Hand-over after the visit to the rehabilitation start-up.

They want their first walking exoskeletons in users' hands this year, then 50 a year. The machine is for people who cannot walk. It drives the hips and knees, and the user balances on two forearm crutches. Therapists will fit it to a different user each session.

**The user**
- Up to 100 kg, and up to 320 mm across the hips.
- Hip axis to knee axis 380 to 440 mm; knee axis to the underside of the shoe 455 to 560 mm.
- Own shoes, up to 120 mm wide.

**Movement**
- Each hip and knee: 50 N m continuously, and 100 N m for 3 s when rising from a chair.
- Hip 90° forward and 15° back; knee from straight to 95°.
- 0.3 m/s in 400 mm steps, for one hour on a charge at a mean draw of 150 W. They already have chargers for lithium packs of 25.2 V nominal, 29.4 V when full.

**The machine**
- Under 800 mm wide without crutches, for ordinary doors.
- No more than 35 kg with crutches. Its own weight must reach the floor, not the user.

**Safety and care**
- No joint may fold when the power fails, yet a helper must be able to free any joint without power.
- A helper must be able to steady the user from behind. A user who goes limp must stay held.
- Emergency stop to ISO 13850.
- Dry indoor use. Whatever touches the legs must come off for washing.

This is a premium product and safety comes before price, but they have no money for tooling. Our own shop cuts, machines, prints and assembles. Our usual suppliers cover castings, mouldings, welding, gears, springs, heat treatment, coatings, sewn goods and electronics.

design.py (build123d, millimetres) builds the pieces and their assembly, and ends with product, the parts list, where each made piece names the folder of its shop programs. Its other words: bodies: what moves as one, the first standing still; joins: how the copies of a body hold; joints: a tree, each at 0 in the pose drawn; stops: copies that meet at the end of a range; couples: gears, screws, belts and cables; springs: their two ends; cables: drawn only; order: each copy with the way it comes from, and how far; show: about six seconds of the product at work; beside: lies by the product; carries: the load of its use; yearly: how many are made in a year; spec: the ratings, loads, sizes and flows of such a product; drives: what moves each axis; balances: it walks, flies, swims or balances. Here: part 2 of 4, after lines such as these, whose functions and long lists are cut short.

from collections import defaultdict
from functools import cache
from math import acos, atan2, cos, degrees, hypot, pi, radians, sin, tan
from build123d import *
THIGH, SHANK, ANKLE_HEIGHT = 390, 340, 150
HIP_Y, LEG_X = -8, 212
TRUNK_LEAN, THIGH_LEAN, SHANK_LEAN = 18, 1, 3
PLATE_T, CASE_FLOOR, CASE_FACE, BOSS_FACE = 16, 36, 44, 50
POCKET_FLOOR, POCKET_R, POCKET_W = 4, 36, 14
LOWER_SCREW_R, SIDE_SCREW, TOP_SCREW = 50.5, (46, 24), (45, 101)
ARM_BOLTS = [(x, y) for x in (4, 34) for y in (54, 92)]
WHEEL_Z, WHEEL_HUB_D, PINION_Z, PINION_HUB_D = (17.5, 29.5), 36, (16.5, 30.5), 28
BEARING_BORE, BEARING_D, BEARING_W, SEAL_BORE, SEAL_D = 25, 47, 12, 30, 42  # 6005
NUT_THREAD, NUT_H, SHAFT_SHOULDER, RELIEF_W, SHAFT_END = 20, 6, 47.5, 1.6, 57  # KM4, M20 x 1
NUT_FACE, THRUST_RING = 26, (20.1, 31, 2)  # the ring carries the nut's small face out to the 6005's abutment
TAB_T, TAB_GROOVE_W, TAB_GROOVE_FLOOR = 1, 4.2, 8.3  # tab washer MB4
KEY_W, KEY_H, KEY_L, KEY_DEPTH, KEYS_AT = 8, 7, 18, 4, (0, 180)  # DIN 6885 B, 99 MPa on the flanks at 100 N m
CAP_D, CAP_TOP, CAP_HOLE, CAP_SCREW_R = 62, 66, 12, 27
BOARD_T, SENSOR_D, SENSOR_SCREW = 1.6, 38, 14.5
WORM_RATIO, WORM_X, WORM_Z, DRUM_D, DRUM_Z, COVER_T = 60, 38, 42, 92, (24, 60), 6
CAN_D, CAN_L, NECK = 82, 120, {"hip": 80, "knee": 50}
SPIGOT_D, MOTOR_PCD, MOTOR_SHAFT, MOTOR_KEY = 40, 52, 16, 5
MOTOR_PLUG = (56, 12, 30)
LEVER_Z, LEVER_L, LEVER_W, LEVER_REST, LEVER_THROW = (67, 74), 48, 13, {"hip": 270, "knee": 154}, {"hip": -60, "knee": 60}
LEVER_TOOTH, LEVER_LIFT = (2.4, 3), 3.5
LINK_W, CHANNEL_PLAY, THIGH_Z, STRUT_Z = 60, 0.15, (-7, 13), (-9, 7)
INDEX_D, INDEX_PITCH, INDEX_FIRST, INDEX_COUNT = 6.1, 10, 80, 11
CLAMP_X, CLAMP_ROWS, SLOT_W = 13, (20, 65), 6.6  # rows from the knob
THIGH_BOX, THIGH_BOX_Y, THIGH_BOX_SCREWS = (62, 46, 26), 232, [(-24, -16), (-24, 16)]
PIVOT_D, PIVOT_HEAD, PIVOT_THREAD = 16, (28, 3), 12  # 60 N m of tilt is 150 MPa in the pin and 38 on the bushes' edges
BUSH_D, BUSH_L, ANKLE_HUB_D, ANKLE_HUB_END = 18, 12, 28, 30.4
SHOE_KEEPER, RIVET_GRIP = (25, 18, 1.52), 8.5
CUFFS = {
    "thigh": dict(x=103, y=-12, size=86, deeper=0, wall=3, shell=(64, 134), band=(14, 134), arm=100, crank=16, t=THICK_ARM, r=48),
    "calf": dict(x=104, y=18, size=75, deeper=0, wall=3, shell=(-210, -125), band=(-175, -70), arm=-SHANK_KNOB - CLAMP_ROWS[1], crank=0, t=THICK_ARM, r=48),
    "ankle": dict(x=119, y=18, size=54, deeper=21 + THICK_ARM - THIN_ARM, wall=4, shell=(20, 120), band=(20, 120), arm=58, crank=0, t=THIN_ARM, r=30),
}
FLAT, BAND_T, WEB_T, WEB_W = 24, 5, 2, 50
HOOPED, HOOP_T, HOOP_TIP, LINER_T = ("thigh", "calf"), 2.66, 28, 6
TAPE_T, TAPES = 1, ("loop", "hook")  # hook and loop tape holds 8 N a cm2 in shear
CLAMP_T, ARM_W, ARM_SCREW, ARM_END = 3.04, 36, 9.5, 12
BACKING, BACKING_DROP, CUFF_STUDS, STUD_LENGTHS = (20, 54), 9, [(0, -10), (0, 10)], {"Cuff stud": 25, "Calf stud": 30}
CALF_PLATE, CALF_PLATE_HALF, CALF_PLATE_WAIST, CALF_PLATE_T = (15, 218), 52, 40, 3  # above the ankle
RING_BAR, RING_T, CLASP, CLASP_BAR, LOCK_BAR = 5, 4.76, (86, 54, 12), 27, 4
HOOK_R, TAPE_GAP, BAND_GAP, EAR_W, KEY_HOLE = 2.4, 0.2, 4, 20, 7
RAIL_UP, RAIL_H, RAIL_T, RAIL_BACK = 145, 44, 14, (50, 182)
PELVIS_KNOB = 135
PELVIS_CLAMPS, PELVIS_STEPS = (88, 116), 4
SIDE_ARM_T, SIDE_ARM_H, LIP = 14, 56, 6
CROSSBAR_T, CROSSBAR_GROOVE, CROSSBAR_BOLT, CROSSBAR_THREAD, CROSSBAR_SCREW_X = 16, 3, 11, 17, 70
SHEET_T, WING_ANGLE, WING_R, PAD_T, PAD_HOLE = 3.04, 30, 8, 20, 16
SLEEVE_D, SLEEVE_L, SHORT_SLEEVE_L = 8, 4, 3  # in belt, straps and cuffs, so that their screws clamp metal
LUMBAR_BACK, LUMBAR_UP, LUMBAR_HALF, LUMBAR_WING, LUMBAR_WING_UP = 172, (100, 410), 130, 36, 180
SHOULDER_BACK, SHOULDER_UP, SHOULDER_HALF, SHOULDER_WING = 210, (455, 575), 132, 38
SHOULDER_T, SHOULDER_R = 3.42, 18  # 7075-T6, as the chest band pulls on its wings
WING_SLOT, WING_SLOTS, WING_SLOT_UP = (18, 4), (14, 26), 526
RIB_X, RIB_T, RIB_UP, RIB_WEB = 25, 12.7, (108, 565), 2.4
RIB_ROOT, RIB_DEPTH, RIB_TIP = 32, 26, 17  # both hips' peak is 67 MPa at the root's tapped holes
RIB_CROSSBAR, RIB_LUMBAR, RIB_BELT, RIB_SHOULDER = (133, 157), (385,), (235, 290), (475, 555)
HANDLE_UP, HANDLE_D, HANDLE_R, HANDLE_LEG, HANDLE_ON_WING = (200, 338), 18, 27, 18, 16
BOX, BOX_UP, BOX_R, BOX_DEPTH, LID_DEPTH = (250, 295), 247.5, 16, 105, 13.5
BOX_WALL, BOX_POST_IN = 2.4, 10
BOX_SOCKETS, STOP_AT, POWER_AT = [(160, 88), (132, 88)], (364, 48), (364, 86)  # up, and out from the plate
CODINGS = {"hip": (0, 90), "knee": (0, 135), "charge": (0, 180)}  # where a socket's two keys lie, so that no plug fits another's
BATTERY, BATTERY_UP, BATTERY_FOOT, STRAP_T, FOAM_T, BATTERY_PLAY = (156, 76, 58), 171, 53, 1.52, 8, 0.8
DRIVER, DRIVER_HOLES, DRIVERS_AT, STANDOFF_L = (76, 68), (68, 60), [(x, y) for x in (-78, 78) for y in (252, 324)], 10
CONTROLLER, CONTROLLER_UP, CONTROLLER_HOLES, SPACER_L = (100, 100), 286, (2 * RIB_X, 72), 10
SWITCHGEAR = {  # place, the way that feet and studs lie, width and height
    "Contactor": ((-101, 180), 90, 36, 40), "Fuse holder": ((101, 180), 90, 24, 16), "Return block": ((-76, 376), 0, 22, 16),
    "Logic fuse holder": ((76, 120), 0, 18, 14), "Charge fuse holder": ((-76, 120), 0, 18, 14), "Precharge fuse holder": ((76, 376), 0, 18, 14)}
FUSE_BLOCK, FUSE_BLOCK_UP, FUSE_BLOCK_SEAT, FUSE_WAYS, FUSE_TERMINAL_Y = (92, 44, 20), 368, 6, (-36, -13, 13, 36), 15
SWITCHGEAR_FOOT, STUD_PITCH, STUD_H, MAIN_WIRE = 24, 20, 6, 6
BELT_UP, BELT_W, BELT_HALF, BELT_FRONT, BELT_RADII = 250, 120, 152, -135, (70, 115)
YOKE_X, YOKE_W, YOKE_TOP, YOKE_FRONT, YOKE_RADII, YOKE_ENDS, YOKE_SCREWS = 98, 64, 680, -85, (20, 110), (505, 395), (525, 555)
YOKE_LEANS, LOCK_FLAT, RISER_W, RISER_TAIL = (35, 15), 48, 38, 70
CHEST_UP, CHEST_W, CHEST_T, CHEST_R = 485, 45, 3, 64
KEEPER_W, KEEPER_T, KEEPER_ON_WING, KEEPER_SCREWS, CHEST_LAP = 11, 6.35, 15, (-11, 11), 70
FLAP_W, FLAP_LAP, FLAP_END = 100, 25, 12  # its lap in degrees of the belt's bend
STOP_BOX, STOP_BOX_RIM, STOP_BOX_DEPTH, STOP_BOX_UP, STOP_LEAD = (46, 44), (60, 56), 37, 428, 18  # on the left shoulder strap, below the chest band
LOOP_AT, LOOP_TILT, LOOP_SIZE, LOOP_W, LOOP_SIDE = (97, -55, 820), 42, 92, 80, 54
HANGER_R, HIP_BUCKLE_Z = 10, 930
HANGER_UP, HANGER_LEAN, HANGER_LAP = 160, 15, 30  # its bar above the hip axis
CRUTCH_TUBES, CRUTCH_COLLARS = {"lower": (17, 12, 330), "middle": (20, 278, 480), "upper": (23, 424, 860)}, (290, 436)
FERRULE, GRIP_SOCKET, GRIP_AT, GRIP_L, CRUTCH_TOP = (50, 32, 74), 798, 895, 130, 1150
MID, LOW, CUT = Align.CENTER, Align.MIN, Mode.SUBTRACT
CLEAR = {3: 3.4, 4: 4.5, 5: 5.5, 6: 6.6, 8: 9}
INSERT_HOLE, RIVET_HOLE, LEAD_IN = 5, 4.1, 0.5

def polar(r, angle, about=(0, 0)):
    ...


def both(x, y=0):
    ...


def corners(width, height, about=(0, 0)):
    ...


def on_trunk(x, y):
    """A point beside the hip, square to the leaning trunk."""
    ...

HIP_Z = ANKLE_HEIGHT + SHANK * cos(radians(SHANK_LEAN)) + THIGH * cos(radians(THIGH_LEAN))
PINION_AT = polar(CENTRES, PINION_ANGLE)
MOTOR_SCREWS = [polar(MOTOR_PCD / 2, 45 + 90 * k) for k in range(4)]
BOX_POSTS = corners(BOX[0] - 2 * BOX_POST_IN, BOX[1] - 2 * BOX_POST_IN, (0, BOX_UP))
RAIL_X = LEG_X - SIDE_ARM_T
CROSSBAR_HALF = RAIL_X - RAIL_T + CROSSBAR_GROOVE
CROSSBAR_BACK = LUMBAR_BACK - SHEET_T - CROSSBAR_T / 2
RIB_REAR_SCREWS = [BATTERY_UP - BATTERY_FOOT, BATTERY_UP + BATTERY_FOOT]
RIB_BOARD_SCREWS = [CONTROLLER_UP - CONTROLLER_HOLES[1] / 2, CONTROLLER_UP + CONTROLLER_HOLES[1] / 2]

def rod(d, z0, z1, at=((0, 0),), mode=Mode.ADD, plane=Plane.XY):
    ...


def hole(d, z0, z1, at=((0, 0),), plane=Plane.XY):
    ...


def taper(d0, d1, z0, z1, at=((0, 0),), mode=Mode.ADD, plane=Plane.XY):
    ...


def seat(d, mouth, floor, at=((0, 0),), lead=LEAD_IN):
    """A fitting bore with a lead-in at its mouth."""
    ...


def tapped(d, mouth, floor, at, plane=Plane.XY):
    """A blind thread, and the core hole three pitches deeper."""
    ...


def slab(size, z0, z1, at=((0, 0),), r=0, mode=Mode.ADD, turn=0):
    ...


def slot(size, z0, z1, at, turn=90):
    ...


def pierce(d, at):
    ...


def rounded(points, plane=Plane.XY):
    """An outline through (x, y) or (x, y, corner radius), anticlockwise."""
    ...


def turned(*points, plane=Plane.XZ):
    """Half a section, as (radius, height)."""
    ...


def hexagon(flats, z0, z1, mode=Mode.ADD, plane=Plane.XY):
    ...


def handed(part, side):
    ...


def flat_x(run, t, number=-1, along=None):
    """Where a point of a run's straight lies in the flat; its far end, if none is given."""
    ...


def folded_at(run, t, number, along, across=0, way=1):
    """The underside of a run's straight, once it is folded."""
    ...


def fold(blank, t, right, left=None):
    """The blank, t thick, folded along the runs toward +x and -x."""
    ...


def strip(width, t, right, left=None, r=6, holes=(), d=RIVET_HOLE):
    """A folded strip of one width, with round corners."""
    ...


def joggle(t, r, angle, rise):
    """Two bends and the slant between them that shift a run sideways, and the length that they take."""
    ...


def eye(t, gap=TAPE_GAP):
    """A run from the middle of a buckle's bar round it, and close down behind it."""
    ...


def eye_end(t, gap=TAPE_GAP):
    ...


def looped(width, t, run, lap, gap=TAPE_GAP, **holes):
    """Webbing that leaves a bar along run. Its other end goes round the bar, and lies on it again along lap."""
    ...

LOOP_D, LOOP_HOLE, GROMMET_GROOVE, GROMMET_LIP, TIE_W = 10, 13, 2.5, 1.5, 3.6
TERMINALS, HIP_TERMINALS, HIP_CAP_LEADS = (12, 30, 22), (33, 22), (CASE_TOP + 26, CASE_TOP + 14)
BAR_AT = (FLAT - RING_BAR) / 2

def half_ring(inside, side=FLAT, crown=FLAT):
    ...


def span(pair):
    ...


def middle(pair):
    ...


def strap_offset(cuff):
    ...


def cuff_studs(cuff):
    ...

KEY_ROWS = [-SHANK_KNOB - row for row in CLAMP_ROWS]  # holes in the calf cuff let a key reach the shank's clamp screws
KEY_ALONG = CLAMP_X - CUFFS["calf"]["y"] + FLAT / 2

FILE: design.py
def cuff_back(cuff, t, inside, sleeves=()):
    """The rear half of a cuff. Where the strap lies above or below it, an ear on each side takes the strap's pull"""
    size = CUFFS[cuff]
    run, half, strap = half_ring(inside, FLAT + size["deeper"]), span(size["shell"]) / 2, strap_offset(cuff)
    end, reach, way = flat_x(run, t), abs(strap) + WEB_W / 2 + 6, 1 if strap >= 0 else -1
    edge = [(end, -half, 6)] + ([(end, reach, 6), (end - EAR_W, reach, 6), (end - EAR_W, half, 3)] if reach > half else [(end, half, 6)])
    right = [(x, way * y, r) for x, y, r in edge][::way]
    with BuildSketch() as blank:
        add(rounded(right + [(-x, y, r) for x, y, r in reversed(right)]))
        if sleeves:
            pierce(SLEEVE_D + 0.4, sleeves)
        if cuff == "calf":
            pierce(KEY_HOLE, [p for y in KEY_ROWS for p in both(end - KEY_ALONG, y - middle(size["shell"]))])
    return fold(blank.sketch, t, run)


@cache
def make_cuff_shell(cuff):
    size = CUFFS[cuff]
    return cuff_back(cuff, size["wall"], size["size"] - size["wall"], cuff_studs(cuff))


@cache
def make_cuff_liner(cuff):
    """Cloth-faced foam. Before it gives, the thigh has 149 between its faces and the calf 127"""
    size = CUFFS[cuff]
    return cuff_back(cuff, LINER_T, size["size"] - size["wall"] - HOOP_T * (cuff in HOOPED) - LINER_T)


BAND_END = (FLAT - BAND_GAP) / 2


@cache
def make_cuff_band(cuff):
    """From the shell's inner side round the front to the buckle."""
    run = half_ring(CUFFS[cuff]["size"])
    return strip(span(CUFFS[cuff]["band"]), BAND_T, run, [*run[:2], BAND_END], r=8)


@cache
def make_cuff_flap(cuff):
    """From the shell's outer side to the buckle."""
    size = CUFFS[cuff]
    run = [BAND_END / 2, *half_ring(size["size"])[-2:]]
    holes = [(-flat_x(run, BAND_T, 1, KEY_ALONG), y - middle(size["band"])) for y in KEY_ROWS if cuff == "calf"]
    return strip(span(size["band"]), BAND_T, [BAND_END / 2], run, r=8, holes=holes, d=KEY_HOLE)


HOOK_DROP = 2 * HOOK_R


def hook(way):
    """Webbing turns back round a bar of the buckle."""
    return [(180 * way, HOOK_R)]


def doubled_back(cuff, further, gap=0):
    """Round the bar, and down onto its own outer face at the cuff's next flat."""
    outer, early = half_ring(CUFFS[cuff]["size"] + BAND_T)[1][1] + WEB_T + gap, (HOOK_DROP - gap) / (2 * cos(radians(45)) - 1)
    return [*hook(-1), RING_BAR, (-45, outer - early), early + further], outer


@cache
def make_cuff_strap(cuff):
    """Goes through the buckle and closes on itself with hook and loop tape."""
    run, (back, outer) = half_ring(CUFFS[cuff]["size"] + BAND_T), doubled_back(cuff, FLAT, 2 * TAPE_T)
    return strip(WEB_W, WEB_T, run, [*run[:2], RING_BAR, *back, (-45, outer), FLAT], r=3)


@cache
def make_cuff_tape(cuff, kind):
    """The loops lie along the strap, the hooks under its tail. On the calf they hold 370 N, and the knee's peak pulls the tail with 140."""
    run = half_ring(CUFFS[cuff]["size"] + BAND_T + WEB_T + TAPES.index(kind) * TAPE_T)
    return strip(WEB_W, TAPE_T, run if kind == "loop" else run[:3], run[:1], r=3)


@cache
def make_buckle_tab(cuff):
    """Holds the buckle on the flap; both its layers are sewn down."""
    bend = half_ring(CUFFS[cuff]["size"] + BAND_T)[1]
    return strip(WEB_W, WEB_T, [RING_BAR / 2, *doubled_back(cuff, 2)[0]], [RING_BAR / 2, bend, 2], r=1)


CALF_PLATE_SHIFT = (CUFFS["ankle"]["x"] - CUFFS["calf"]["x"]) / 2


@cache
def make_calf_plate():
    """Ties the two arms of a shank together behind the calf. Y is up from the ankle."""
    low, high = CALF_PLATE
    half = [(CALF_PLATE_HALF, low, 25), (CALF_PLATE_HALF, low + 70, 20), (CALF_PLATE_WAIST, middle(CALF_PLATE), 40), (CALF_PLATE_HALF, high - 70, 20), (CALF_PLATE_HALF, high, 35)]
    with BuildPart() as plate:
        extrude(rounded(half + [(-x, y, r) for x, y, r in reversed(half)]), CALF_PLATE_T)
        for way, up in ((-1, CUFFS["ankle"]["arm"]), (1, SHANK + CUFFS["calf"]["arm"])):
            hole(SLEEVE_D + 0.4, 0, CALF_PLATE_T, [(way * CALF_PLATE_SHIFT, y + up) for _, y in CUFF_STUDS])
        slab((40, 84), 0, CALF_PLATE_T, [(0, 126)], 15, CUT)
    return plate.part


@cache
def make_buckle(webbing=WEB_W):
    with BuildPart() as buckle:
        slab((FLAT, webbing + 1 + 2 * RING_BAR), 0, RING_T, r=4)
        slab((FLAT - 2 * RING_BAR, webbing + 1), 0, RING_T, r=0.5, mode=CUT)
    return buckle.part


PULL_STRAP = {1: 285, -1: 200}


@cache
def make_pull_strap(side):
    with BuildPart() as strap:
        slab((25, PULL_STRAP[side]), 0, WEB_T, [(0, -PULL_STRAP[side] / 2)], 3)
    return strap.part


@cache
def make_clamp_plate():
    with BuildPart() as plate:
        slab((2 * CLAMP_X + 17, 18), 0, CLAMP_T, r=4)
        hole(CLEAR[6], 0, CLAMP_T, both(CLAMP_X))
    return plate.part


# Pelvis and back

PELVIS_CLAMP_HOLES = [(x, RAIL_UP + way * CLAMP_X) for x in PELVIS_CLAMPS for way in (-1, 1)]


@cache
def make_side_arm(side=1):
    low, high, (front, foot), (rear, head) = RAIL_UP - SIDE_ARM_H / 2, RAIL_UP + SIDE_ARM_H / 2, ARM_BOLTS[0], ARM_BOLTS[-1]
    outline = [(*on_trunk(front - 13, foot - 11), 8), (*on_trunk(rear + 13, foot - 11), 8), (*on_trunk(rear + 13, middle((foot, head))), 30), (110, low, 25),
               (RAIL_BACK[1], low, 3), (RAIL_BACK[1], high, 3), (72, high, 5), (52, low + 14, 30), (*on_trunk(front - 13, head + 12), 8)]
    with BuildPart() as arm:
        extrude(rounded(outline, Plane.XY.offset(-SIDE_ARM_T - LIP)), SIDE_ARM_T + LIP)
        slab((400, RAIL_H + CHANNEL_PLAY), -SIDE_ARM_T - LIP, -SIDE_ARM_T, [(100, RAIL_UP)], mode=CUT)
        slab((200, 400), -SIDE_ARM_T - LIP, -SIDE_ARM_T, [(0, 100)], mode=CUT)
        hole(CLEAR[8], -SIDE_ARM_T, 0, [on_trunk(*p) for p in ARM_BOLTS])
        hole(24, -SIDE_ARM_T, 0, [on_trunk(middle((front, rear)), middle((foot, head)))])
        hole(CLEAR[8], -SIDE_ARM_T, 0, [on_trunk(*TOP_SCREW)])  # lets a screw of the gear case out
        slab((30, 34), -SIDE_ARM_T, -POCKET_FLOOR, [(PELVIS_KNOB + 26, RAIL_UP)], 5, CUT)
        hole(6, -SIDE_ARM_T, 0, PELVIS_CLAMP_HOLES)
        hole(12, -SIDE_ARM_T, 0, [(PELVIS_KNOB, RAIL_UP)])
    return handed(arm.part, side)


HANGER_X, BRACKET_BOLTS = LOOP_AT[1] - HIP_Y, ARM_BOLTS[1::2]


@cache
def make_loop_bracket():
    """Hangs a groin loop from the hip drive, by the side arm's two upper bolts."""
    (front, level), (rear, _) = BRACKET_BOLTS
    under, top, tip, post = HANGER_UP - RING_BAR / 2, HANGER_UP + 20, HANGER_X - WEB_W / 2 - 7, HANGER_X + WEB_W / 2 + 2
    outline = [(rear + 11, level - 11, 8), (rear + 11, level + 11, 8), (front + 10, level + 15, 10), (front - 12, top, 5), (tip, top, 8), (tip, under, 3),
               (post, under, 2), (post, level + 18, 20), (front - 11, level - 11, 8)]
    with BuildPart() as bracket:
        extrude(rounded(outline), RING_T)
        slab((WEB_W + 2, 6), 0, RING_T, [(HANGER_X, under + RING_BAR + 3)], 1, CUT)
        hole(CLEAR[8], 0, RING_T, BRACKET_BOLTS)
    return bracket.part


RAIL_BOLTS, SUNK_D = [(CROSSBAR_BACK, way * CROSSBAR_BOLT) for way in (-1, 1)], 18.4


@cache
def make_pelvis_rail():
    travel = INDEX_PITCH * (PELVIS_STEPS - 1)
    with BuildPart() as rail:
        slab((span(RAIL_BACK), RAIL_H), -RAIL_T, 0, [(middle(RAIL_BACK), 0)], 3)
        slab((CROSSBAR_T + 0.1, 2 * RAIL_H), -RAIL_T, CROSSBAR_GROOVE - RAIL_T, [(CROSSBAR_BACK, 0)], mode=CUT)
        hole(INDEX_D, -RAIL_T, 0, [(PELVIS_KNOB - INDEX_PITCH * k, 0) for k in range(PELVIS_STEPS)])
        slot((span(PELVIS_CLAMPS) + travel + SLOT_W, SLOT_W), -RAIL_T, 0, [(middle(PELVIS_CLAMPS) - travel / 2, y) for y in (-CLAMP_X, CLAMP_X)], 0)
        seat(CLEAR[8], 0, -RAIL_T, RAIL_BOLTS, (SUNK_D - CLEAR[8]) / 2)
    return rail.part


@cache
def make_crossbar():
    """Z is to the front, from the face that lies on the lumbar plate. It is solid, as each hip's torque twists it."""
    rib_screws = [p for up in RIB_CROSSBAR for p in both(RIB_X, up - RAIL_UP)]
    with BuildPart() as bar:
        slab((2 * CROSSBAR_HALF, RAIL_H), 0, CROSSBAR_T)
        hole(CLEAR[5], 0, CROSSBAR_T, rib_screws)
        hole(9.5, CROSSBAR_T - 5, CROSSBAR_T, rib_screws)
        hole(5, 0, CROSSBAR_T, both(CROSSBAR_SCREW_X, 0))
        hole(CLEAR[4], 0, 2, [(x, y - RAIL_UP) for name in ("Contactor", "Fuse holder") for x, y in SWITCHGEAR_SCREWS[name][:1]])  # room for two screws' tips
        for way in (1, -1):
            tapped(8, way * CROSSBAR_HALF, way * (CROSSBAR_HALF - CROSSBAR_THREAD), both(CROSSBAR_BOLT, CROSSBAR_T / 2), Plane.YZ)
    return bar.part


LUMBAR_RUN = [LUMBAR_HALF, (WING_ANGLE, WING_R), LUMBAR_WING]
SHOULDER_RUN = [SHOULDER_HALF, (WING_ANGLE, SHOULDER_R), SHOULDER_WING]
STANDOFFS = [p for at in DRIVERS_AT for p in corners(*DRIVER_HOLES, at)]
STANDOFF_D = 4.2
SWITCHGEAR_SCREWS = {name: [polar(way * SWITCHGEAR_FOOT, turn, at) for way in (-1, 1)] for name, (at, turn, *_) in SWITCHGEAR.items()}


@cache
def make_lumbar_plate():
    """X is to the wearer's left, Y up, Z to the front."""
    tip, waist = flat_x(LUMBAR_RUN, SHEET_T), BOX[0] / 2
    half = [(waist, LUMBAR_UP[0], BOX_R), (waist, LUMBAR_WING_UP, 4), (tip, LUMBAR_WING_UP, 15), (tip, LUMBAR_UP[1], 35)]
    with BuildSketch() as blank:
        add(rounded(half + [(-x, y, r) for x, y, r in reversed(half)]))
        pierce(CLEAR[5], [p for up in RIB_CROSSBAR + RIB_LUMBAR + RIB_BELT for p in both(RIB_X, up)] + both(CROSSBAR_SCREW_X, RAIL_UP))
        pierce(CLEAR[8], [p for up in HANDLE_UP for p in both(flat_x(LUMBAR_RUN, SHEET_T, 1, HANDLE_ON_WING), up)])
        pierce(CLEAR[4], BOX_POSTS)
        pierce(STANDOFF_D, STANDOFFS)
        pierce(3, [(-x, y) for pair in SWITCHGEAR_SCREWS.values() for x, y in pair])
    return fold(blank.sketch, SHEET_T, LUMBAR_RUN)


@cache
def make_shoulder_plate():
    with BuildSketch() as blank:
        with Locations((0, middle(SHOULDER_UP))):
            RectangleRounded(2 * flat_x(SHOULDER_RUN, SHOULDER_T), span(SHOULDER_UP), 20)
        with Locations(*[p for along in WING_SLOTS for p in both(flat_x(SHOULDER_RUN, SHOULDER_T, 1, along), WING_SLOT_UP)]):
            SlotOverall(*WING_SLOT, rotation=90, mode=CUT)
        pierce(CLEAR[5], [p for up in RIB_SHOULDER for p in both(RIB_X, up)] + [p for up in YOKE_SCREWS for p in both(YOKE_X, up)])
        pierce(CLEAR[5], [p for y in KEEPER_SCREWS for p in both(flat_x(SHOULDER_RUN, SHOULDER_T, 1, KEEPER_ON_WING), CHEST_UP + y)])
    return fold(blank.sketch, SHOULDER_T, SHOULDER_RUN)


RIB_STEP = SHOULDER_BACK - LUMBAR_BACK
RIB_THREADS = [  # size, edge, depth and heights
    (5, 0, 13, RIB_CROSSBAR + RIB_LUMBAR + RIB_BELT), (5, RIB_STEP, 11, RIB_SHOULDER), (5, RIB_ROOT, -11, RIB_REAR_SCREWS),
    (3, RIB_DEPTH, -10, RIB_BOARD_SCREWS), (4, RIB_DEPTH, -12, [FUSE_BLOCK_UP])]
RIB_POCKETS = [  # front edge, depth, flanges, from and to
    (0, RIB_ROOT, 6, (167, 215)), *[(0, RIB_DEPTH, 5, ends) for ends in ((257, 282), (298, 316), (328, 361))], (RIB_STEP, RIB_TIP, 4, (483, 547))]


@cache
def make_spine_rib():
    """X is to the rear from the lumbar plate, Y up. It is deepest where the moment is greatest, and a channel between its screws."""
    step, low, high = RIB_REAR_SCREWS[1] + 10, LUMBAR_UP[1] - 4, SHOULDER_UP[0] - 5
    outline = [(0, RIB_UP[0], 3), (RIB_ROOT, RIB_UP[0], 3), (RIB_ROOT, step, 5), (RIB_DEPTH, step + 10, 10), (RIB_DEPTH, low + 4, 12), (RIB_STEP + RIB_TIP, high - 5, 30),
               (RIB_STEP + RIB_TIP, RIB_UP[1], 6), (RIB_STEP, RIB_UP[1], 3), (RIB_STEP, high, 12), (0, low, 20)]
    with BuildPart() as rib:
        extrude(rounded(outline), RIB_T)
        for front, depth, flange, ends in RIB_POCKETS:
            slab((depth - 2 * flange, span(ends)), RIB_WEB, RIB_T, [(front + depth / 2, middle(ends))], 3.5, CUT)
        for d, edge, depth, ups in RIB_THREADS:
            tapped(d, edge, edge + depth, [(up, RIB_T / 2) for up in ups], Plane.YZ)
    return rib.part


HANDLE_THREAD = 14


@cache
def make_handle():
    half, top = span(HANDLE_UP) / 2, HANDLE_LEG + HANDLE_R
    with BuildPart() as handle:
        with BuildLine(Plane.YZ):
            FilletPolyline((-half, 0), (-half, top), (half, top), (half, 0), radius=HANDLE_R)
        with BuildSketch():
            with Locations((0, -half)):
                Circle(HANDLE_D / 2)
        sweep()
        tapped(8, 0, HANDLE_THREAD, [(0, -half), (0, half)])
    return handle.part


def side_wall(way):
    """The back case's wall on the wearer's right (1) or left (-1), from outside, as (up, out from the plate)."""
    return Plane((way * BOX[0] / 2, 0, 0), (0, 1, 0), (1, 0, 0))


@cache
def make_back_case():
    """X is to the wearer's right, Y up, Z to the rear from the lumbar plate."""
    inside = (BOX[0] - 2 * BOX_WALL, BOX[1] - 2 * BOX_WALL)
    with BuildPart() as case:
        slab(BOX, 0, BOX_DEPTH, [(0, BOX_UP)], BOX_R)
        with BuildSketch() as room:
            with Locations((0, BOX_UP)):
                RectangleRounded(*inside, BOX_R - BOX_WALL)
            pierce(13, BOX_POSTS)
            fillet([v for v in room.vertices() if any(abs(hypot(v.X - x, v.Y - y) - 6.5) < 0.01 and abs(v.Y - y) > 0.01 for x, y in BOX_POSTS)], 1.5)
        extrude(amount=BOX_DEPTH, mode=CUT)
        hole(INSERT_HOLE, 0, 10, BOX_POSTS)
        hole(INSERT_HOLE, BOX_DEPTH - 10, BOX_DEPTH, BOX_POSTS)
        slab((RIB_T + 1, 10), 0, RIB_DEPTH + 1, both(RIB_X, BOX_UP + BOX[1] / 2), mode=CUT)
        for way in (1, -1):
            hole(16.3, -4, 4, BOX_SOCKETS, side_wall(way))
        hole(22.3, -4, 4, [STOP_AT], side_wall(1))
        hole(19.3, -4, 4, [POWER_AT], side_wall(1))
        hole(16.3, -4, 4, [POWER_AT], side_wall(-1))  # charging socket
        hole(CAP_HOLE, -4, 4, [STOP_AT], side_wall(-1))  # lead of the vest's stop button
    return case.part


LID_SEAT = 3.6


@cache
def make_back_lid():
    inside = (BOX[0] - 2 * BOX_WALL, BOX[1] - 2 * BOX_WALL)
    with BuildPart() as lid:
        slab(BOX, 0, LID_DEPTH, [(0, BOX_UP)], BOX_R)
        chamfer(lid.edges().group_by(Axis.Z)[-1], 5)
        with BuildPart(mode=CUT) as room:
            slab(inside, 0, LID_DEPTH - 2, [(0, BOX_UP)], BOX_R - BOX_WALL)
            chamfer(room.edges().group_by(Axis.Z)[-1], 4.2)
        rod(13, 0, LID_DEPTH - 5, BOX_POSTS)
        rod(11, 0, LID_DEPTH - 2, BOX_POSTS)
        hole(5.2, 0, LID_DEPTH, BOX_POSTS)
        hole(8.8, LID_SEAT, LID_DEPTH, BOX_POSTS)
        slot((50, 3), 0, LID_DEPTH, [(x, BOX_UP + way * (85 + 9 * k)) for x in (-62, 0, 62) for way in (1, -1) for k in range(4)], 0)  # vents
    return lid.part


STRAP_R = 2
BATTERY_RUN = [BATTERY[1] / 2 + BATTERY_PLAY - STRAP_R, (90, STRAP_R), BATTERY[2] + 0.7 * FOAM_T - 2 * STRAP_R - STRAP_T, (-90, STRAP_R), 19]
BATTERY_Z = RIB_ROOT + STRAP_T


@cache
def make_battery_tray():
    run = [BATTERY[0] / 2 + BATTERY_PLAY - STRAP_R, (90, STRAP_R), 20]
    with BuildSketch() as blank:
        RectangleRounded(2 * flat_x(run, STRAP_T), BATTERY[1] - 20, 4)
        RectangleRounded(2 * RIB_X + 16, 2 * BATTERY_FOOT + 16, 3)
        pierce(CLEAR[5], corners(2 * RIB_X, 2 * BATTERY_FOOT))
        pierce(34, [(0, 0), *both(52)])
    return fold(blank.sketch, STRAP_T, run)


@cache
def make_battery_strap():
    foot = flat_x(BATTERY_RUN, STRAP_T, 2, BATTERY_FOOT - BATTERY_RUN[0] - 2 * STRAP_R - STRAP_T)
    return strip(2 * RIB_X + 16, STRAP_T, BATTERY_RUN, r=3, holes=corners(2 * foot, 2 * RIB_X), d=CLEAR[5])


@cache
def make_battery_pad():
    with BuildPart() as pad:
        slab((60, 60), 0, FOAM_T, r=3)
    return pad.part


def board(size, holes):
    with BuildPart() as laminate:
        slab(size, 0, BOARD_T, r=2)
        hole(3.2, 0, BOARD_T, corners(*holes))
    return laminate.part


@cache
def make_driver_board():
    return board(DRIVER, DRIVER_HOLES)


@cache
def make_controller_board():
    return board(CONTROLLER, CONTROLLER_HOLES)


# Harness

def pad_run(run):
    """A pad that lies inside a plate with wings."""
    short = (2 * PAD_T - run[1][1]) * tan(radians(WING_ANGLE / 2))
    return [run[0] - short, (WING_ANGLE, PAD_T), run[2] - short]


LUMBAR_PAD_UP = (LUMBAR_WING_UP - 5, LUMBAR_UP[1] + 5)
SHOULDER_PAD_UP = (SHOULDER_UP[0] + 5, SHOULDER_UP[1] + 5)
BELT_SCREWS = [p for up in RIB_BELT for p in both(RIB_X, up - BELT_UP)]


@cache
def make_lumbar_pad():
    """Cloth-faced foam above and beside the belt, with openings that air the back"""
    run, (low, high), belt = pad_run(LUMBAR_RUN), LUMBAR_PAD_UP, BELT_UP + BELT_W / 2 + 1
    wing, tip = flat_x(run, PAD_T, 1, 3), flat_x(run, PAD_T)
    half = [(wing, belt, 2), (wing, low, 5), (tip, low, 15), (tip, high, 22)]
    with BuildSketch() as blank:
        add(rounded(half + [(-x, y, r) for x, y, r in reversed(half)]))
        with Locations(*[(x, 350) for x in (-78, 0, 78)]):
            RectangleRounded(58, 40, 12, mode=CUT)
    return fold(blank.sketch, PAD_T, run)


@cache
def make_shoulder_pad():
    """Cloth-faced foam, with openings that air the back. The screws' heads lie 17 below its face"""
    run = pad_run(SHOULDER_RUN)
    with BuildSketch() as blank:
        with Locations((0, middle(SHOULDER_PAD_UP))):
            RectangleRounded(2 * flat_x(run, PAD_T), span(SHOULDER_PAD_UP), 25)
            with Locations(*both(40)):
                RectangleRounded(58, 58, 12, mode=CUT)
        pierce(PAD_HOLE, [p for up in YOKE_SCREWS for p in both(YOKE_X, up)])
    return fold(blank.sketch, PAD_T, run)


@cache
def make_crossbar_pad():
    with BuildPart() as pad:
        slab((2 * (RAIL_X - RAIL_T) - 4, RAIL_H), 0, FOAM_T, r=5)
    return pad.part


BELT_BACK = LUMBAR_BACK - SHEET_T
BELT_RUN = [BELT_HALF - BAND_T - BELT_RADII[0], (90, BELT_RADII[0]), BELT_BACK - BELT_FRONT - sum(BELT_RADII) - 2 * BAND_T, (90, BELT_RADII[1]), BELT_HALF - BAND_T - BELT_RADII[1] - 2]


@cache
def make_waist_belt():
    return strip(BELT_W, BAND_T, BELT_RUN, r=10, holes=BELT_SCREWS, d=SLEEVE_D + 0.4)


@cache
def make_belt_pad():
    """Cloth-faced foam inside the belt. The screws' heads lie 17 below its face"""
    return strip(BELT_W, PAD_T, [BELT_RUN[0], (35, BELT_RADII[0] - PAD_T), 3], r=2, holes=BELT_SCREWS, d=PAD_HOLE)


FLAP_HALF, FLAP_R, (FLAP_STEP, FLAP_STEP_L) = BELT_RUN[-1] + 2, BELT_RADII[1] + BAND_T, joggle(BAND_T, BAND_T, -15, 2 * TAPE_T)
BELT_TAPE_HALF = (FLAP_HALF - 2 - FLAP_STEP_L) / 2


@cache
def make_belt_flap():
    """Sewn to one end of the belt. It steps up onto the hook and loop tape that closes it on the other."""
    return strip(FLAP_W, BAND_T, [2, *FLAP_STEP, 2 * BELT_TAPE_HALF, (FLAP_LAP, FLAP_R + 2 * TAPE_T), FLAP_END], [FLAP_HALF, (FLAP_LAP, FLAP_R), FLAP_END], r=10)


@cache
def make_belt_tape(kind):
    """They hold 680 N. The loops reach further round, for a smaller waist."""
    lap = FLAP_LAP * (3 if kind == "loop" else 1)
    return strip(FLAP_W, TAPE_T, [BELT_TAPE_HALF, (lap, FLAP_R + TAPES.index(kind) * TAPE_T), FLAP_END], [BELT_TAPE_HALF], r=10)


def yoke_run():
    """From the back of the shoulder plate over the shoulder, by the flat on which the ladder lock lies."""
    (edge, r), (rear, front), top = YOKE_RADII, [radians(a) for a in YOKE_LEANS], YOKE_TOP - BAND_T
    rise = (top - SHOULDER_UP[1] - edge * sin(rear) - r * (1 - sin(rear))) / cos(rear)
    crown = SHOULDER_BACK - YOKE_FRONT - edge * (1 - cos(rear)) - rise * sin(rear) - r * (1 + cos(rear)) - LOCK_FLAT * sin(front)
    return [SHOULDER_UP[1] - YOKE_SCREWS[0], (YOKE_LEANS[0], edge), rise, (90 - YOKE_LEANS[0], r), crown,
            (90 - YOKE_LEANS[1], r), LOCK_FLAT, (YOKE_LEANS[1], r), top - r - LOCK_FLAT * cos(front) - YOKE_ENDS[1]]


YOKE_RUN = yoke_run()


@cache
def make_shoulder_strap():
    return strip(YOKE_W, BAND_T, YOKE_RUN, [YOKE_SCREWS[0] - YOKE_ENDS[0]], r=8, holes=[(up - YOKE_SCREWS[0], 0) for up in YOKE_SCREWS], d=SLEEVE_D + 0.4)


@cache
def make_shoulder_tab():
    """Holds the ladder lock on the shoulder strap; both its layers are sewn down."""
    run = [LOCK_FLAT / 2 - BAR_AT, (-25, YOKE_RADII[1] + BAND_T), 3]
    return looped(RISER_W, WEB_T, run, run)


@cache
def make_shoulder_riser():
    """From the chest band up through the ladder lock. Its tail draws the shoulder strap down."""
    down = YOKE_RUN[-1] + YOKE_ENDS[1] - CHEST_UP + CHEST_W / 2
    return looped(RISER_W, WEB_T, [LOCK_FLAT / 2 - BAR_AT, (-YOKE_LEANS[1], YOKE_RADII[1] + BAND_T), down], [RISER_TAIL])


CHEST_FRONT = YOKE_FRONT - BAND_T - WEB_T

@cache
def make_chest_band():
    """From an eye that is sewn round its keeper, behind the shoulder plate's wing, to the clasp's ladder, with a tail of 130 to draw it by."""
    tip, r = folded_at(SHOULDER_RUN, SHOULDER_T, 1, SHOULDER_WING).position, 6
    inside, turn = tip.X + r * (1 - sin(radians(WING_ANGLE))), SHOULDER_BACK - tip.Z - r * cos(radians(WING_ANGLE))
    keeper, (closing, length) = SHOULDER_WING - KEEPER_ON_WING, joggle(CHEST_T, CHEST_T, 45, KEEPER_T - TAPE_GAP)
    run = [inside - CHEST_R - CLASP_BAR, (-90, CHEST_R), turn - CHEST_FRONT - CHEST_R, (WING_ANGLE - 90, r), keeper + KEEPER_W / 2,
           (180, KEEPER_T / 2), KEEPER_W, *closing, keeper - KEEPER_W / 2 - length, (90 - WING_ANGLE, r + CHEST_T + TAPE_GAP), CHEST_LAP]
    sleeves = [(flat_x(run, CHEST_T, 2, keeper), y) for y in KEEPER_SCREWS]
    return looped(CHEST_W, CHEST_T, run, [run[0], (-45, CHEST_R), 4], holes=sleeves, d=SLEEVE_D + 0.4)


@cache
def make_band_keeper():
    with BuildPart() as keeper:
        slab((KEEPER_W, CHEST_W), 0, KEEPER_T, r=2)
        hole(5, 0, KEEPER_T, [(0, y) for y in KEEPER_SCREWS])
    return keeper.part


@cache
def make_stop_box():
    """Holds the wearer's stop button. Its rim is sewn to the shoulder strap; Z is to the front."""
    with BuildPart() as box:
        slab(STOP_BOX_RIM, 0, BOX_WALL, r=6)
        slab(STOP_BOX, 0, STOP_BOX_DEPTH, r=6)
        slab((STOP_BOX[0] - 2 * BOX_WALL, STOP_BOX[1] - 2 * BOX_WALL), 0, STOP_BOX_DEPTH - BOX_WALL, r=3.6, mode=CUT)
        hole(22.3, 0, STOP_BOX_DEPTH)
        hole(CAP_HOLE, STOP_BOX[0] / 2 - 4, STOP_BOX[0] / 2, [(0, STOP_LEAD)], Plane.YZ)
    return box.part


LOOP_DEPTH, LOOP_FRONT = 2 * LOOP_SIZE + LOOP_SIDE - FLAT, half_ring(LOOP_SIZE - BAND_T, crown=CLASP[0])


@cache
def make_groin_loop():
    """From the rear round to the front, where its ends meet under the clasp."""
    rear = half_ring(LOOP_SIZE - BAND_T, LOOP_SIDE + (CLASP[0] - FLAT) / 2)
    return strip(LOOP_W, BAND_T, [*rear, *LOOP_FRONT[-2:0:-1], LOOP_FRONT[0] - BAND_GAP], r=20)


@cache
def make_loop_strap():
    """Sewn to an end of the groin loop. It goes through the clasp's ladder, with a tail of 100 to draw it by."""
    bend = (-45, LOOP_FRONT[1][1] + BAND_T)
    run = [LOOP_FRONT[0] - CLASP_BAR, bend, FLAT, bend, 28]
    return looped(CHEST_W, CHEST_T, run, [*run[:-1], 16])


HANGER_BEND = (RAIL_X - RING_T - WEB_T, HIP_Z + HANGER_UP - eye_end(WEB_T) - HANGER_LAP - 2)  # x and z where it turns toward the loop
HANGER_DROP = (HANGER_BEND[1] - HIP_BUCKLE_Z) / cos(radians(HANGER_LEAN))


@cache
def make_loop_hanger():
    """Its eye is sewn round the bracket's bar. Its tail, through the ladder lock, lifts the loop."""
    short = HANGER_R * tan(radians(HANGER_LEAN / 2))
    upright = HIP_Z + HANGER_UP - HANGER_BEND[1] - short + RING_BAR / 2
    run = [HANGER_DROP - BAR_AT - short, (-HANGER_LEAN, HANGER_R), upright, *eye(WEB_T)[1:], HANGER_LAP]
    return looped(WEB_W, WEB_T, run, [run[0] - 2])


@cache
def make_loop_tab():
    """From the ladder lock to the groin loop, where both its layers are sewn down."""
    turn = LOOP_TILT + HANGER_LEAN
    off_loop = (HANGER_BEND[0] - LOOP_AT[0]) * cos(radians(LOOP_TILT)) + (HANGER_BEND[1] - LOOP_AT[2]) * sin(radians(LOOP_TILT)) - LOOP_SIZE
    run = [off_loop / sin(radians(turn)) - HANGER_DROP - BAR_AT - (HANGER_R + WEB_T) * tan(radians(turn / 2)), (turn, HANGER_R), 38]
    return looped(WEB_W, WEB_T, run, run)


# Bought: the worm gear motor. Z is its output axis, from the mounting face; the armature lies along +Y

ARMATURE = Plane((WORM_X, 0, WORM_Z), (1, 0, 0), (0, 1, 0))
COVER_LUGS = [polar(DRUM_D / 2 + 1, a) for a in range(115, 360, 70)]
CLIP_Z = PINION_Z[0] - CASE_FACE - 1.35
LEVER_COLLAR = (LEVER_Z[0] - 10, LEVER_Z[0] - 8.5)


@cache
def make_worm_housing(joint, hand):
    neck = NECK[joint]
    with BuildPart() as housing:
        rod(DRUM_D, *DRUM_Z)
        taper(SPIGOT_D + 6, DRUM_D - 24, 0, DRUM_Z[0])
        rod(12, 0, DRUM_Z[0], MOTOR_SCREWS)
        rod(SPIGOT_D - 0.04, -4, 0)
        for plane in (Plane.XZ, Plane.YZ):
            extrude(rounded([(25, 2), (DRUM_D / 2 - 8, DRUM_Z[0]), (8 - DRUM_D / 2, DRUM_Z[0]), (-25, 2)], plane), 1.5, both=True)
        rod(11, DRUM_Z[1] - 10, DRUM_Z[1], COVER_LUGS)
        rod(30, -36, neck - 2, plane=ARMATURE)
        taper(30, CAN_D - 22, neck - 26, neck - 8, plane=ARMATURE)
        rod(CAN_D, neck - 8, neck, plane=ARMATURE)
        for angle in (45, 135):
            ribs = Plane(ARMATURE.location * Rot(0, 0, angle) * Plane.XZ.location)
            extrude(rounded([(14, neck - 32), (35, neck - 8), (-35, neck - 8), (-14, neck - 32)], ribs), 1.5, both=True)
        rod(8, neck - 11, neck - 8, [polar(35, a) for a in (-70, 110)], plane=ARMATURE)  # the motor's tie bolts
        slab((16, 24), MOTOR_PLUG[2], DRUM_Z[1] - 4, [MOTOR_PLUG[:2]], 2)
        slab((17, 27), MOTOR_PLUG[2] - 5, MOTOR_PLUG[2], [MOTOR_PLUG[:2]], mode=CUT)
        rod(LEVER_W, DRUM_Z[1] - 4, LEVER_Z[0], [MOTOR_PLUG[:2]])
        hole(6.1, DRUM_Z[1] - 4, LEVER_Z[0], [MOTOR_PLUG[:2]])
        hole(8.2, DRUM_Z[1] - 4, LEVER_COLLAR[1] + LEVER_LIFT, [MOTOR_PLUG[:2]])
        for angle in (LEVER_REST[joint], LEVER_REST[joint] + LEVER_THROW[joint]):  # the lever's notches
            slab((6, LEVER_TOOTH[0] + 0.1), LEVER_Z[0] - LEVER_TOOTH[1], LEVER_Z[0], [polar(4, angle, MOTOR_PLUG)], mode=CUT, turn=angle)
        hole(DRUM_D - 14, DRUM_Z[0] + 4, DRUM_Z[1])
        hole(DRUM_D + 0.4, DRUM_Z[1], WORM_Z + CAN_D)
        hole(22, -31, neck, plane=ARMATURE)
        hole(35, -1, 9)
        hole(24, -4, DRUM_Z[1])
        hole(5, 0, 12, MOTOR_SCREWS)
    return handed(housing.part, hand)


@cache
def make_worm_cover(hand):
    with BuildPart() as cover:
        rod(DRUM_D, DRUM_Z[1], DRUM_Z[1] + 2)
        taper(DRUM_D - 4, DRUM_D - 12, DRUM_Z[1] + 2, DRUM_Z[1] + COVER_T)
        rod(11, DRUM_Z[1], DRUM_Z[1] + 2, COVER_LUGS)
        rod(6.5, DRUM_Z[1] + 2, DRUM_Z[1] + 4.5, COVER_LUGS)
        hole(2.5, DRUM_Z[1] + 2.5, DRUM_Z[1] + 4.5, COVER_LUGS)
        hole(MOTOR_SHAFT + 0.1, DRUM_Z[1], DRUM_Z[1] + 4)
    return handed(cover.part, hand)


@cache
def make_release_lever():
    """A spring keeps its tooth in a square notch, so no snag turns it. Pulled out and then thrown, it uncouples the shaft from worm and brake, so that a helper can move the joint without power."""
    with BuildPart() as lever:
        slab((LEVER_L + LEVER_W, LEVER_W), *LEVER_Z, [(LEVER_L / 2, 0)], 5)
        slab((20, 18), *LEVER_Z, r=3)
        rod(7, LEVER_Z[1], LEVER_Z[1] + 1.5)
        rod(6, LEVER_COLLAR[0], LEVER_Z[0])
        rod(8, *LEVER_COLLAR)
        slab((6, LEVER_TOOTH[0]), LEVER_Z[0] - LEVER_TOOTH[1], LEVER_Z[0], [(3.3, 0)])
    return lever.part


@cache
def make_worm_wheel():
    shoulder = CASE_FLOOR - CASE_FACE
    with BuildPart() as wheel:
        rod(MOTOR_SHAFT, CLIP_Z + 1.35, DRUM_Z[1] + 3)
        rod(12, CLIP_Z, CLIP_Z + 1.35)
        rod(MOTOR_SHAFT - 0.5, CLIP_Z - 2, CLIP_Z)
        rod(20, shoulder, WORM_Z)
        rod(2 * WORM_X - 16, WORM_Z - 8, WORM_Z + 8)
        slab((4, MOTOR_KEY - 0.02), CLIP_Z + 2, shoulder - 0.5, [(MOTOR_SHAFT / 2, 0)])
    return wheel.part


@cache
def make_motor_can():
    with BuildPart() as can:
        rod(CAN_D, 0, CAN_L)
        fillet(can.edges().group_by(Axis.Z)[-1], 5)
        rod(30, CAN_L, CAN_L + 2)
        hole(CAN_D + 1, CAN_L - 10, CAN_L - 9)  # the end cap's seam
        rod(CAN_D - 1.2, CAN_L - 10, CAN_L - 9)
        for way in (1, -1):  # sunk screws of the magnets
            hole(4, way * (CAN_D / 2 - 1.5), way * CAN_D, [(0, CAN_L / 2)], Plane.XZ)
        hole(CAN_D - 4, 0, 8)
        hole(56, 8, 68)  # the magnets
        hole(CAN_D - 4, 68, 82)
        hole(22, 82, 89)
        hole(CAN_D - 6, 89, CAN_L - 3)
    return can.part


@cache
def make_armature(joint):
    neck = NECK[joint]
    with BuildPart() as armature:
        rod(8, -30, neck + 114)
        rod(15, -18, 18)
        rod(55, neck + 10, neck + 66)
        rod(22, neck + 68, neck + 80)
    return armature.part


@cache
def make_ring(bore, outside, width):
    with BuildPart() as ring:
        rod(outside, 0, width)
        hole(bore, 0, width)
    return ring.part


@cache
def make_motor_plug():
    with BuildPart() as plug:
        slab((16, 26), 0, 14, r=3)
        fillet(plug.edges().group_by(Axis.Z)[-1], 2)
    return plug.part


# Bought: standard parts

HEADS = {  # head across and high, key
    "ISO4762": {3: (5.5, 3, 2.5), 4: (7, 4, 3), 5: (8.5, 5, 4), 6: (10, 6, 5)},
    "ISO7380": {3: (5.7, 1.65, 2), 4: (7.6, 2.2, 2.5), 5: (9.5, 2.75, 3), 6: (10.5, 3.3, 4), 8: (14, 4.4, 5)},
    "ISO10642": {8: (17.9, 4.96, 5)},
}
SCREWS = {
    "Case screw": ("ISO4762", 4, 35), "Plate screw": ("ISO4762", 4, 20), "Motor screw, thread lock": ("ISO4762", 5, 16), "Hub screw, thread lock": ("ISO4762", 6, 10),
    "Cap screw": ("ISO4762", 3, 20), "Board screw": ("ISO7380", 3, 6), "Ankle cap screw": ("ISO4762", 3, 12), "Box screw": ("ISO4762", 4, 16),
    "Clamp screw": ("ISO7380", 6, 30), "Arm bolt, thread lock": ("ISO7380", 8, 25), "Post bolt, thread lock": ("ISO7380", 8, 45), "Rail bolt, thread lock": ("ISO10642", 8, 25),
    "Sheet screw, thread lock": ("ISO7380", 5, 12), "Block screw, thread lock": ("ISO7380", 5, 16), "Crossbar screw": ("ISO4762", 5, 25), "Harness screw": ("ISO7380", 5, 16),
    "Short clamp screw": ("ISO7380", 6, 25), "Bracket bolt, thread lock": ("ISO7380", 8, 30), "Long sheet screw, thread lock": ("ISO7380", 5, 20), "Pivot screw, thread lock": ("ISO7380", 6, 12),
    "Controller screw": ("ISO4762", 3, 20), "Hip cap screw": ("ISO4762", 4, 35), "Lid screw": ("ISO7380", 4, 10), "Switchgear screw, thread lock": ("ISO7380", 3, 8),
    "Cuff arm screw, thread lock": ("ISO7380", 6, 20),
}


@cache
def make_screw(name):
    standard, d, length = SCREWS[name]
    across, high, key = HEADS[standard][d]
    tip, r, rim = min(0.12 * d, 0.6), d / 2, across / 2
    head = {"ISO4762": [(r, 0), (rim, 0), (rim, 0.9 * high), (0.9 * rim, high), (0, high)],
            "ISO7380": [(r, 0), (rim, 0), (rim, 0.15 * high), (0.9 * rim, 0.4 * high), (0.42 * rim, high), (0, high)],
            "ISO10642": [(r, -high), (rim, 0), (0, 0)]}[standard]
    with BuildPart() as screw:
        revolve(turned((0, -length), (r - tip, -length), (r, tip - length), *head), Axis.Z)
        hexagon(key, head[-1][1] - 0.55 * high, head[-1][1], CUT)
    return screw.part


@cache
def make_dowel(d, length):
    with BuildPart() as dowel:
        rod(d, 0, length)
        chamfer(dowel.edges().filter_by(GeomType.CIRCLE), 0.2 if length < d else 0.5)
    return dowel.part


@cache
def make_rivet(grip=RIVET_GRIP):
    with BuildPart() as rivet:
        revolve(turned((0, 2.4), (2.2, 1.8), (3.5, 0), (2, 0), (2, -grip), (3.5, -grip), (2.2, -grip - 1.8), (0, -grip - 2.4)), Axis.Z)
    return rivet.part


@cache
def make_outer_ring():
    with BuildPart() as ring:
        rod(BEARING_D, 0, BEARING_W)
        hole(32.2, 0, BEARING_W)
        hole(39, 0, 0.3)
        hole(39, BEARING_W - 0.3, BEARING_W)
    return ring.part


@cache
def make_shaft_seal():
    with BuildPart() as seal:
        lip = SEAL_BORE / 2
        revolve(turned((lip, 0), (SEAL_D / 2, 0), (SEAL_D / 2, 4), (SEAL_D / 2 - 1.5, 4), (SEAL_D / 2 - 1.5, 1.2), (lip + 1.5, 1.2), (lip + 1.5, 3), (lip, 3)), Axis.Z)
    return seal.part


@cache
def make_key():
    with BuildPart() as key:
        slab((KEY_L, KEY_W), 0, KEY_H)
    return key.part


@cache
def make_tab_washer():
    """Its inner tab lies in the shaft's groove."""
    with BuildPart() as washer:
        rod(NUT_FACE, 0, TAB_T)
        for angle in range(0, 180, 30):
            slab((36, 4), 0, TAB_T, turn=angle)
        hole(NUT_THREAD + 0.1, 0, TAB_T)
        slab((3, 4), 0, TAB_T, [(NUT_THREAD / 2, 0)])
    return washer.part


@cache
def make_locknut():
    with BuildPart() as nut:
        taper(NUT_FACE, 32, 0, 1.7)
        rod(32, 1.7, NUT_H)
        hole(NUT_THREAD, 0, NUT_H)
        slab((4, 4), 0, NUT_H, [polar(16, 90 * k) for k in range(4)], mode=CUT)
    return nut.part


@cache
def make_clip():
    with BuildPart() as clip:
        rod(23, 0, 1.3)
        hole(12, 0, 1.3)
        slab((12, 10.2), 0, 1.3, [(6, 0)], mode=CUT)
    return clip.part


@cache
def make_grommet():
    with BuildPart() as grommet:
        rod(CAP_HOLE, -3, 0)
        taper(CAP_HOLE + 3, 8, 0, 3)
        hole(CAP_HOLE - 2.5, -3, 1)
        hole(4, 0, 3)
    return grommet.part


@cache
def make_loop_grommet():
    with BuildPart() as grommet:
        rod(LOOP_HOLE + 3, -GROMMET_GROOVE - GROMMET_LIP, GROMMET_LIP)
        hole(LOOP_HOLE + 3, -GROMMET_GROOVE, 0)
        rod(LOOP_HOLE, -GROMMET_GROOVE, 0)
        hole(LOOP_D, -GROMMET_GROOVE - GROMMET_LIP, GROMMET_LIP)
    return grommet.part


@cache
def make_cable_tie():
    with BuildPart() as tie:
        rod(LOOP_D + 2.4, -TIE_W, 0)
        slab((4.5, 5), -TIE_W, 0, [(LOOP_D / 2 + 2.5, 0)])
        hole(LOOP_D, -TIE_W, 0)
    return tie.part


@cache
def make_plunger(thread):
    with BuildPart() as plunger:
        rod(6, -thread - 6, -thread)
        rod(12, 0.3 - thread, 0)
        rod(6, -thread, 0)
        hexagon(14, 0, 5)
        rod(9, 5, 10)
    return plunger.part


@cache
def make_knob():
    with BuildPart() as knob:
        with BuildSketch(Plane.XZ):
            with BuildLine():
                Polyline((0, 10), (6.5, 10), (8, 17), (14, 20), (14, 24))
                ThreePointArc((14, 24), (7.6, 27.7), (0, 29))
                Line((0, 29), (0, 10))
            make_face()
        revolve(axis=Axis.Z)
    return knob.part


@cache
def make_bush():
    with BuildPart() as bush:
        rod(24, 0, 1)
        rod(BUSH_D, 1 - BUSH_L, 0)
        hole(PIVOT_D + 0.05, 1 - BUSH_L, 1)
    return bush.part


@cache
def make_stud(name):
    with BuildPart() as stud:
        rod(5, 0, STUD_LENGTHS[name])
        chamfer(stud.edges().group_by(Axis.Z)[-1], 0.6)
    return stud.part


@cache
def make_nut(d, flats, height):
    with BuildPart() as nut:
        hexagon(flats, 0, height)
        hole(d, 0, height)
    return nut.part


@cache
def make_harness_nut():
    with BuildPart() as nut:
        hexagon(8, 0, 4.7)
        taper(7.5, 6.4, 4.7, 6.2)
        hole(5, 0, 6.2)
    return nut.part


def rungs(width, t, x, locks=True):
    """The bar at x that webbing goes round, and further out the bar that pinches its tail when it is pulled."""
    slab((RING_BAR, width), t, t + 2 * max(HOOK_R, t), [(x, 0)])
    if locks:
        slab((LOCK_BAR, width), 2 * t + TAPE_GAP, 2 * t + LOCK_BAR, [(x + (eye_end(t) + LOCK_BAR / 2 - 0.1) * x / abs(x), 0)])


@cache
def make_clasp():
    """A side release buckle with a ladder at each end."""
    length, width, height = CLASP
    with BuildPart() as clasp:
        slab((length, width), 0, height, r=3)
        fillet(clasp.edges().filter_by(Plane.XY), 1)
        slab((length - 2 * CLASP_BAR + RING_BAR + 4 * CHEST_T + 1, CHEST_W + 1), 0, height, both(length / 2), mode=CUT)
        for way in (-1, 1):
            rungs(CHEST_W + 2, CHEST_T, way * CLASP_BAR)
        slot((20, 10), 0, height, [(-3, y) for y in (-width / 2, width / 2)], 0)
        slab((1.5, width), height - 1.5, height, [(12, 0)], mode=CUT)
    return clasp.part


@cache
def make_ladder_lock(webbing):
    start, end = -FLAT / 2 - 1, BAR_AT + eye_end(WEB_T) + LOCK_BAR + 1
    with BuildPart() as lock:
        slab((end - start, 3), 0, 9, [((start + end) / 2, way * (webbing / 2 + 2)) for way in (-1, 1)], 1)
        rungs(webbing + 4, WEB_T, BAR_AT)
        rungs(webbing + 4, WEB_T, -BAR_AT, locks=False)
    return lock.part


@cache
def make_dust_cap():
    with BuildPart() as cap:
        rod(19, 0, 9)
        chamfer(cap.edges().group_by(Axis.Z)[-1], 1)
        hole(16, 0, 7)
    return cap.part


@cache
def make_insert():
    with BuildPart() as insert:
        rod(INSERT_HOLE, -8, 0)
        hole(4, -8, 0)
    return insert.part


@cache
def make_socket(coding):
    with BuildPart() as socket:
        rod(16, -9, 9)
        rod(20, 0, 2)
        rod(11, -14, -9)
        hole(11.2, 3, 9)
        rod(2, 3, 9, [polar(5.6, angle) for angle in CODINGS[coding]])
    return socket.part


@cache
def make_plug(coding):
    with BuildPart() as plug:
        rod(19, 0, 12)
        taper(17, 13, 12, 18)
        hole(16, 0, 7)
        rod(11, 1.5, 7)
        hole(2.3, 1.5, 7, [polar(5.6, angle) for angle in CODINGS[coding]])
    return plug.part


@cache
def make_stop_button():
    with BuildPart() as button:
        rod(21, -32, -10)
        rod(22, -10, 0)
        rod(27, 0, 4)
        rod(16, 4, 12)
        rod(30, 12, 22)
        fillet(button.edges().group_by(Axis.Z)[-1], 5)
        hole(9, 21, 22)
    return button.part


@cache
def make_power_button():
    with BuildPart() as button:
        rod(17, -28, -10)
        rod(19, -10, 0)
        taper(22, 19, 0, 2)
        hole(16.4, 1.5, 2)  # the lit ring
        rod(14, 1.5, 3)
    return button.part


@cache
def make_battery():
    with BuildPart() as battery:
        slab(BATTERY[:2], 0, BATTERY[2])
        fillet(battery.edges(), 5)
    return battery.part


@cache
def make_switchgear(name):
    width, height = SWITCHGEAR[name][2:]
    with BuildPart() as unit:
        slab((min(width, 16), 2 * SWITCHGEAR_FOOT + 10), 0, 5, r=3)
        slab((width, 2 * SWITCHGEAR_FOOT - 12), 0, height, r=3)
        rod(6, height, height + STUD_H, [(0, -STUD_PITCH / 2), (0, STUD_PITCH / 2)])
        hole(CLEAR[3], 0, 5, [(0, -SWITCHGEAR_FOOT), (0, SWITCHGEAR_FOOT)])
    return unit.part


@cache
def make_distribution_block():
    """One stud feeds four blade fuses, each with a screw terminal of its own."""
    top = FUSE_BLOCK[2]
    with BuildPart() as block:
        slab(FUSE_BLOCK[:2], 0, top, r=4)
        slab((5, 19), top, top + 12, [(x, -4) for x in FUSE_WAYS], 1)
        rod(6, top, top + STUD_H, [(x, FUSE_TERMINAL_Y) for x in (0, *FUSE_WAYS)])
        hole(CLEAR[4], 0, top, both(RIB_X))
        hole(8.5, FUSE_BLOCK_SEAT, top, both(RIB_X))
    return block.part


@cache
def make_terminal_strip():
    with BuildPart() as block:
        slab(TERMINALS[:2], 0, TERMINALS[2], r=1)
    return block.part


# Bought: the crutch. Z runs up its tube from the tip, the grip points to -Y

@cache
def make_ferrule():
    with BuildPart() as ferrule:
        rod(FERRULE[0], 0, 16)
        fillet(ferrule.edges().group_by(Axis.Z)[0], 4)
        taper(*FERRULE[:2], 16, FERRULE[2])
        hole(CRUTCH_TUBES["lower"][0], CRUTCH_TUBES["lower"][1], FERRULE[2])
    return ferrule.part


@cache
def make_crutch_tube(name):
    d, low, high = CRUTCH_TUBES[name]
    with BuildPart() as tube:
        rod(d, low, high)
        hole(d - 3, low, high)
        if name == "upper":
            hole(6, -d, d, [(0, low + 70 + 25 * k) for k in range(8)], Plane.YZ)
    return tube.part


@cache
def make_crutch_collar(name):
    d = CRUTCH_TUBES[name][0]
    with BuildPart() as collar:
        rod(d + 8, -14, 14)
        fillet(collar.edges().filter_by(GeomType.CIRCLE), 2)
        slab((10, 8), -9, 9, [(0, -d / 2 - 4)], 2)  # the clip's lug
        hole(d - 3, -14, 14)
        hole(d, -12, 14)
    return collar.part


GRIP = Plane((0, 0, GRIP_AT), (1, 0, 0), (0, -cos(radians(4)), sin(radians(4))))


@cache
def make_crutch_handle():
    """Grip, stem and open forearm cuff in one moulding."""
    forearm = Plane((0, -16, GRIP_AT), (1, 0, 0), (0, sin(radians(10)), cos(radians(10))))
    side = Plane(forearm.origin, forearm.y_dir, (1, 0, 0))
    top = CRUTCH_TOP - GRIP_AT + 8
    with BuildPart() as handle:
        taper(62, 100, 110, top, plane=forearm)
        taper(50, 88, 110, top, mode=CUT, plane=forearm)
        extrude(rounded([(24, 112), (60, 112), (60, top - 12), (-30, top - 1, 26), (-16, 175, 60)], side), 60, both=True, mode=Mode.INTERSECT)
        extrude(rounded([(10, 150, 5), (29, top - 26, 9), (-13, top - 18, 13)], side), 60, both=True, mode=CUT)
        for z, back, size in ((GRIP_AT - 10, 0, (14, 14)), (GRIP_AT + 50, 16, (13, 11)), (GRIP_AT + 115, 35, (14, 8)), (GRIP_AT + 190, 57, (10, 5))):
            with BuildSketch(Plane.XY.offset(z)):
                with Locations((0, back)):
                    Ellipse(*size)
        loft()
        taper(29, 33, GRIP_SOCKET, GRIP_AT + 12)
        rod(31, 0, GRIP_L, plane=GRIP)
        hole(CRUTCH_TUBES["upper"][0], GRIP_SOCKET, CRUTCH_TUBES["upper"][2])
    return handle.part


@cache
def make_grip_button():
    with BuildPart() as button:
        rod(23, 6, 15)
        fillet(button.edges().group_by(Axis.Z)[-1], 3)
        rod(19, 0, 6)
    return button.part


@cache
def make_grip_bezel():
    with BuildPart() as bezel:
        rod(35, 0, 12)
        chamfer(bezel.edges().group_by(Axis.Z)[-1], 2)
        hole(23, 6, 12)
        hole(19, 0, 6)
    return bezel.part


# Where each copy sits, what it moves with, and the order in which it is put

HIP = Plane((LEG_X, HIP_Y, HIP_Z), (0, 1, 0), (1, 0, 0)).location
KNEE = HIP * Rot(0, 0, THIGH_LEAN) * Pos(0, -THIGH)
KNEE_BENT = SHANK_LEAN - THIGH_LEAN
ANKLE = KNEE * Rot(0, 0, KNEE_BENT) * Pos(0, -SHANK)
FOOT = ANKLE * Rot(0, 0, -SHANK_LEAN)
TRUNK = Pos(0, HIP_Y, HIP_Z) * Rot(TRUNK_LEAN, 0, 0)
SIDE_ARM = HIP * Rot(0, 0, TRUNK_LEAN)
LUMBAR, SHOULDER = [TRUNK * Plane((0, back, 0), (1, 0, 0), (0, -1, 0)).location for back in (LUMBAR_BACK, SHOULDER_BACK)]
BACK = LUMBAR * Rot(0, 180, 0)
LEFT_WALL = BACK * Plane((-BOX[0] / 2, 0, 0), (0, 1, 0), (-1, 0, 0)).location
MOTOR = {"hip": Pos(*PINION_AT, CASE_FACE) * Rot(0, 0, -90), "knee": Pos(*PINION_AT, CASE_FACE)}
HAND = {"hip": -1, "knee": 1}
THIGH_BOX_AT = Pos(0, THIGH_BOX_Y, THIGH_Z[1])
SIDES, OVER, HERE = {1: "left", -1: "right"}, Rot(180, 0, 0), Location()
AT, BODIES, JOINS, JOINTS, COUPLES, DRIVES, STOPS, SPRINGS = defaultdict(list), defaultdict(list), [], [], [], [], [], []
BODIES["pelvis"] = []


def facing(origin, x, z):
    return Plane(origin, x, z).location


def point(frame, side, *at):
    p = (frame * Pos(*at)).position
    return [round(side * p.X, 3), round(p.Y, 3), round(p.Z, 3)]


def toward(frame, side, *way):
    return [round(b - a, 3) for a, b in zip(point(frame, side, 0, 0, 0), point(frame, side, *way))]
